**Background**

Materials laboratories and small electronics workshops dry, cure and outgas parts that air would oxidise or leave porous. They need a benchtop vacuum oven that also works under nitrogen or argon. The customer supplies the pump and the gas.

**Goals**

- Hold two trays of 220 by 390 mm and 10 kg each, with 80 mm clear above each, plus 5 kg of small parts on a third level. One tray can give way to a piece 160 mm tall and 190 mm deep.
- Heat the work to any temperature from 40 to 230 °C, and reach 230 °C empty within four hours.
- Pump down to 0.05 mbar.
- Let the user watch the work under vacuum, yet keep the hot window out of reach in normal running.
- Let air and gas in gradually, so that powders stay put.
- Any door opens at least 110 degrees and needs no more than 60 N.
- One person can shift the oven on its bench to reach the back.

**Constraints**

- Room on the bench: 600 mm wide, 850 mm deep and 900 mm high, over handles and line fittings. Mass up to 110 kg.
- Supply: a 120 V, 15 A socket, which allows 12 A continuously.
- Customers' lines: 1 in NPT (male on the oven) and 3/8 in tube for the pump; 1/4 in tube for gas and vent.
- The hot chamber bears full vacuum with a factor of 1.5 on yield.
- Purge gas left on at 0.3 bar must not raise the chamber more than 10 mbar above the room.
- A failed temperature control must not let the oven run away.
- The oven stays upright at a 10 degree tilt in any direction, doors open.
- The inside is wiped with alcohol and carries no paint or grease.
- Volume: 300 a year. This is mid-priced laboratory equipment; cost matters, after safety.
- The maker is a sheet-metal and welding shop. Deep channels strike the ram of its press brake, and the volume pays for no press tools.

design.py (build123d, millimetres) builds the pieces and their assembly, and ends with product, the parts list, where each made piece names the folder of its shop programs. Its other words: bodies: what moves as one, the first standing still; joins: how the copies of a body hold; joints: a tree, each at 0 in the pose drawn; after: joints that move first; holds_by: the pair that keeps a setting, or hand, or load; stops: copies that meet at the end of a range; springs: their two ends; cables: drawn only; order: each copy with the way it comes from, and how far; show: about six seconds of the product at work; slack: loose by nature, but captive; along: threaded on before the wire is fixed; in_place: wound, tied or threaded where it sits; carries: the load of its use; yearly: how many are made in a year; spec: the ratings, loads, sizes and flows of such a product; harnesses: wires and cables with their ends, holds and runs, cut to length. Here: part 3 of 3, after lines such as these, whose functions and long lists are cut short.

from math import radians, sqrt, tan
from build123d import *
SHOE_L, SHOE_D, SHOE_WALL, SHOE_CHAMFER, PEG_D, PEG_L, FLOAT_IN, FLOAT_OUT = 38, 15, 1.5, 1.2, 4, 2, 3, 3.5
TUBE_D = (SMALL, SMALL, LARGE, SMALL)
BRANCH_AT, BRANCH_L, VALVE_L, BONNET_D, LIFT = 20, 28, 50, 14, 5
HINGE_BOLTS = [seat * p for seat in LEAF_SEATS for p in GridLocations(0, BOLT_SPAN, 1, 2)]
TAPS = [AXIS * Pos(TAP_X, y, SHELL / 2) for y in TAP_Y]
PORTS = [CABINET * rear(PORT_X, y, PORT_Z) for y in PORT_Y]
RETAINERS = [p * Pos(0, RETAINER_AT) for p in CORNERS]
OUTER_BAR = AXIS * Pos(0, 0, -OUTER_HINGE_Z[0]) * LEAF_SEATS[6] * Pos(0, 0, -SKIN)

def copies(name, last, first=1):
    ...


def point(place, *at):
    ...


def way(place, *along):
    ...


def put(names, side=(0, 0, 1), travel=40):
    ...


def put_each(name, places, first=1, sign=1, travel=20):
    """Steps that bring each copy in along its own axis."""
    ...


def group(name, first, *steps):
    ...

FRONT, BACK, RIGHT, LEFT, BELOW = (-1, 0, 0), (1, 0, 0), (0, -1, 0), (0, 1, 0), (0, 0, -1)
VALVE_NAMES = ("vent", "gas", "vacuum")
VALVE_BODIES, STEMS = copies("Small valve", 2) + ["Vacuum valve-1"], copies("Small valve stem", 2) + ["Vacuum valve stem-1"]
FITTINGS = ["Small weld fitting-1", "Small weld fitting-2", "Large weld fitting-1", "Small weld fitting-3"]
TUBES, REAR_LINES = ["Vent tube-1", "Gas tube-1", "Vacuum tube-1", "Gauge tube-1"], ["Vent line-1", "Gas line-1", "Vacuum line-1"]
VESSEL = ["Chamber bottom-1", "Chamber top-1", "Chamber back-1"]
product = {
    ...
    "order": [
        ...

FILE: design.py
        group("inner door", "Inner door-1", put(copies("Retainer stud", 8), FRONT),
              put(["Inner hinge bar-1", *copies("Spring stud", 4), "Inner strike-1"], BACK),
              put(["Outer catch-1", "Flush pull-1"], FRONT), put(copies("Pane spring", 4), BACK), put("@pane", BACK),
              *[{"put": [f"Pane retainer-{i}"], "path": [way(p, 0, PEG_L, 0), [40, 0, 0]]} for i, p in enumerate(RETAINERS, 1)],
              put(copies("Retainer nut", 8), BACK),
              put("@hinge 1", RIGHT), put("@hinge 2", RIGHT), put(copies("Hinge washer", 8, 5), RIGHT), put(copies("Hinge bolt", 8, 5), RIGHT)),
        put("@inner door", FRONT, 60),
        put(copies("Hinge washer", 4), RIGHT),
        put(copies("Hinge bolt", 4), RIGHT),
        group("liner", "Door liner-1", put("Outer strike-1", BACK), put("Door glass-2", FRONT)),
        group("outer door", "Outer door-1", *put_each("Outer hinge bar", [OUTER_BAR], sign=-1), put("Handle-1", FRONT),
              put("Handle bracket-1", BACK), put(copies("Handle washer", 2), BACK), put(copies("Handle screw", 2), BACK),
              put("Door glass-1", BACK), put("Door insulation-1", BACK), put("@liner", BACK), put(copies("Liner screw", 8), BACK),
              put("@hinge 3", RIGHT), put("@hinge 4", RIGHT),
              *put_each("Hinge washer", HINGE_BOLTS[12:], 13), *put_each("Hinge bolt", HINGE_BOLTS[12:], 13)),
        put("@outer door", FRONT, 60),
        put(copies("Hinge washer", 12, 9), RIGHT),
        put(copies("Hinge bolt", 12, 9), RIGHT),
        put(["Rating plate-1", "Serial label-1", "Approval label-1"], RIGHT),
    ],
    "show": [
        {"move": {"outer door": 90}, "seconds": 1}, {"move": {"inner door": 100, "outer door": 30}, "seconds": 1.3},
        {"move": {"inner door": 0, "outer door": 90}, "seconds": 1.2}, {"move": {"outer door": 0}, "seconds": 0.9},
        {"move": {"vacuum": 1080}, "seconds": 1}, {"move": {"power": 20}, "seconds": 0.3}, {"light": True, "seconds": 0.7},
    ],
    "carries": [{"on": [f"{name} shelf-1"], "newtons": n} for name, n in (("Bottom", 100), ("Middle", 100), ("Half", 50))],
    "spec": {
        "volts": 120, "watts": 1250, "range_c": [40, 260], "mbar": 0.013, "meets": ["air", "N2", "Ar"],  # mbar: pumped through the manifold
        "vacuum": [*VESSEL, "Manifold-1", "Manifold cap-1", "Door gasket-1", "Pane-1", *FITTINGS, *TUBES, "Vacuum line-1",
                   *VALVE_BODIES, *STEMS, "Gauge-1", "Vacuum connector-1", "Vacuum adapter-1", "Bottom shelf-1", "Middle shelf-1", "Half shelf-1"],
        "hot": {name: 340 for name in copies("Heater", 5)},
        # The three lines end in plain tube stubs, which take compression fittings
        "mates": [["Manifold-1", "1 NPT"], ["Vacuum adapter-1", "9/16-20"], ["Vent coupling-1", "1/8 NPT"],
                  *[[line, f"tube {d}", point(p, 0, 0), BACK] for line, d, p in zip(REAR_LINES, TUBE_D, PORTS)]],
        "loads": [{"in": name, "bar": 1} for name in VESSEL],
        "flows": [{"of": "air", "bar": 1, "in": point(PORTS[i], 0, 0, mouth), "out": point(TAPS[i], 0, 0, -2),
                   "open": {name: 360 * LIFT}, "shut": {name: 0}, "bore": bore}
                  for i, (name, mouth, bore) in enumerate(zip(VALVE_NAMES, (56, -3, 53), (4, 4, 5)))],
    },
}
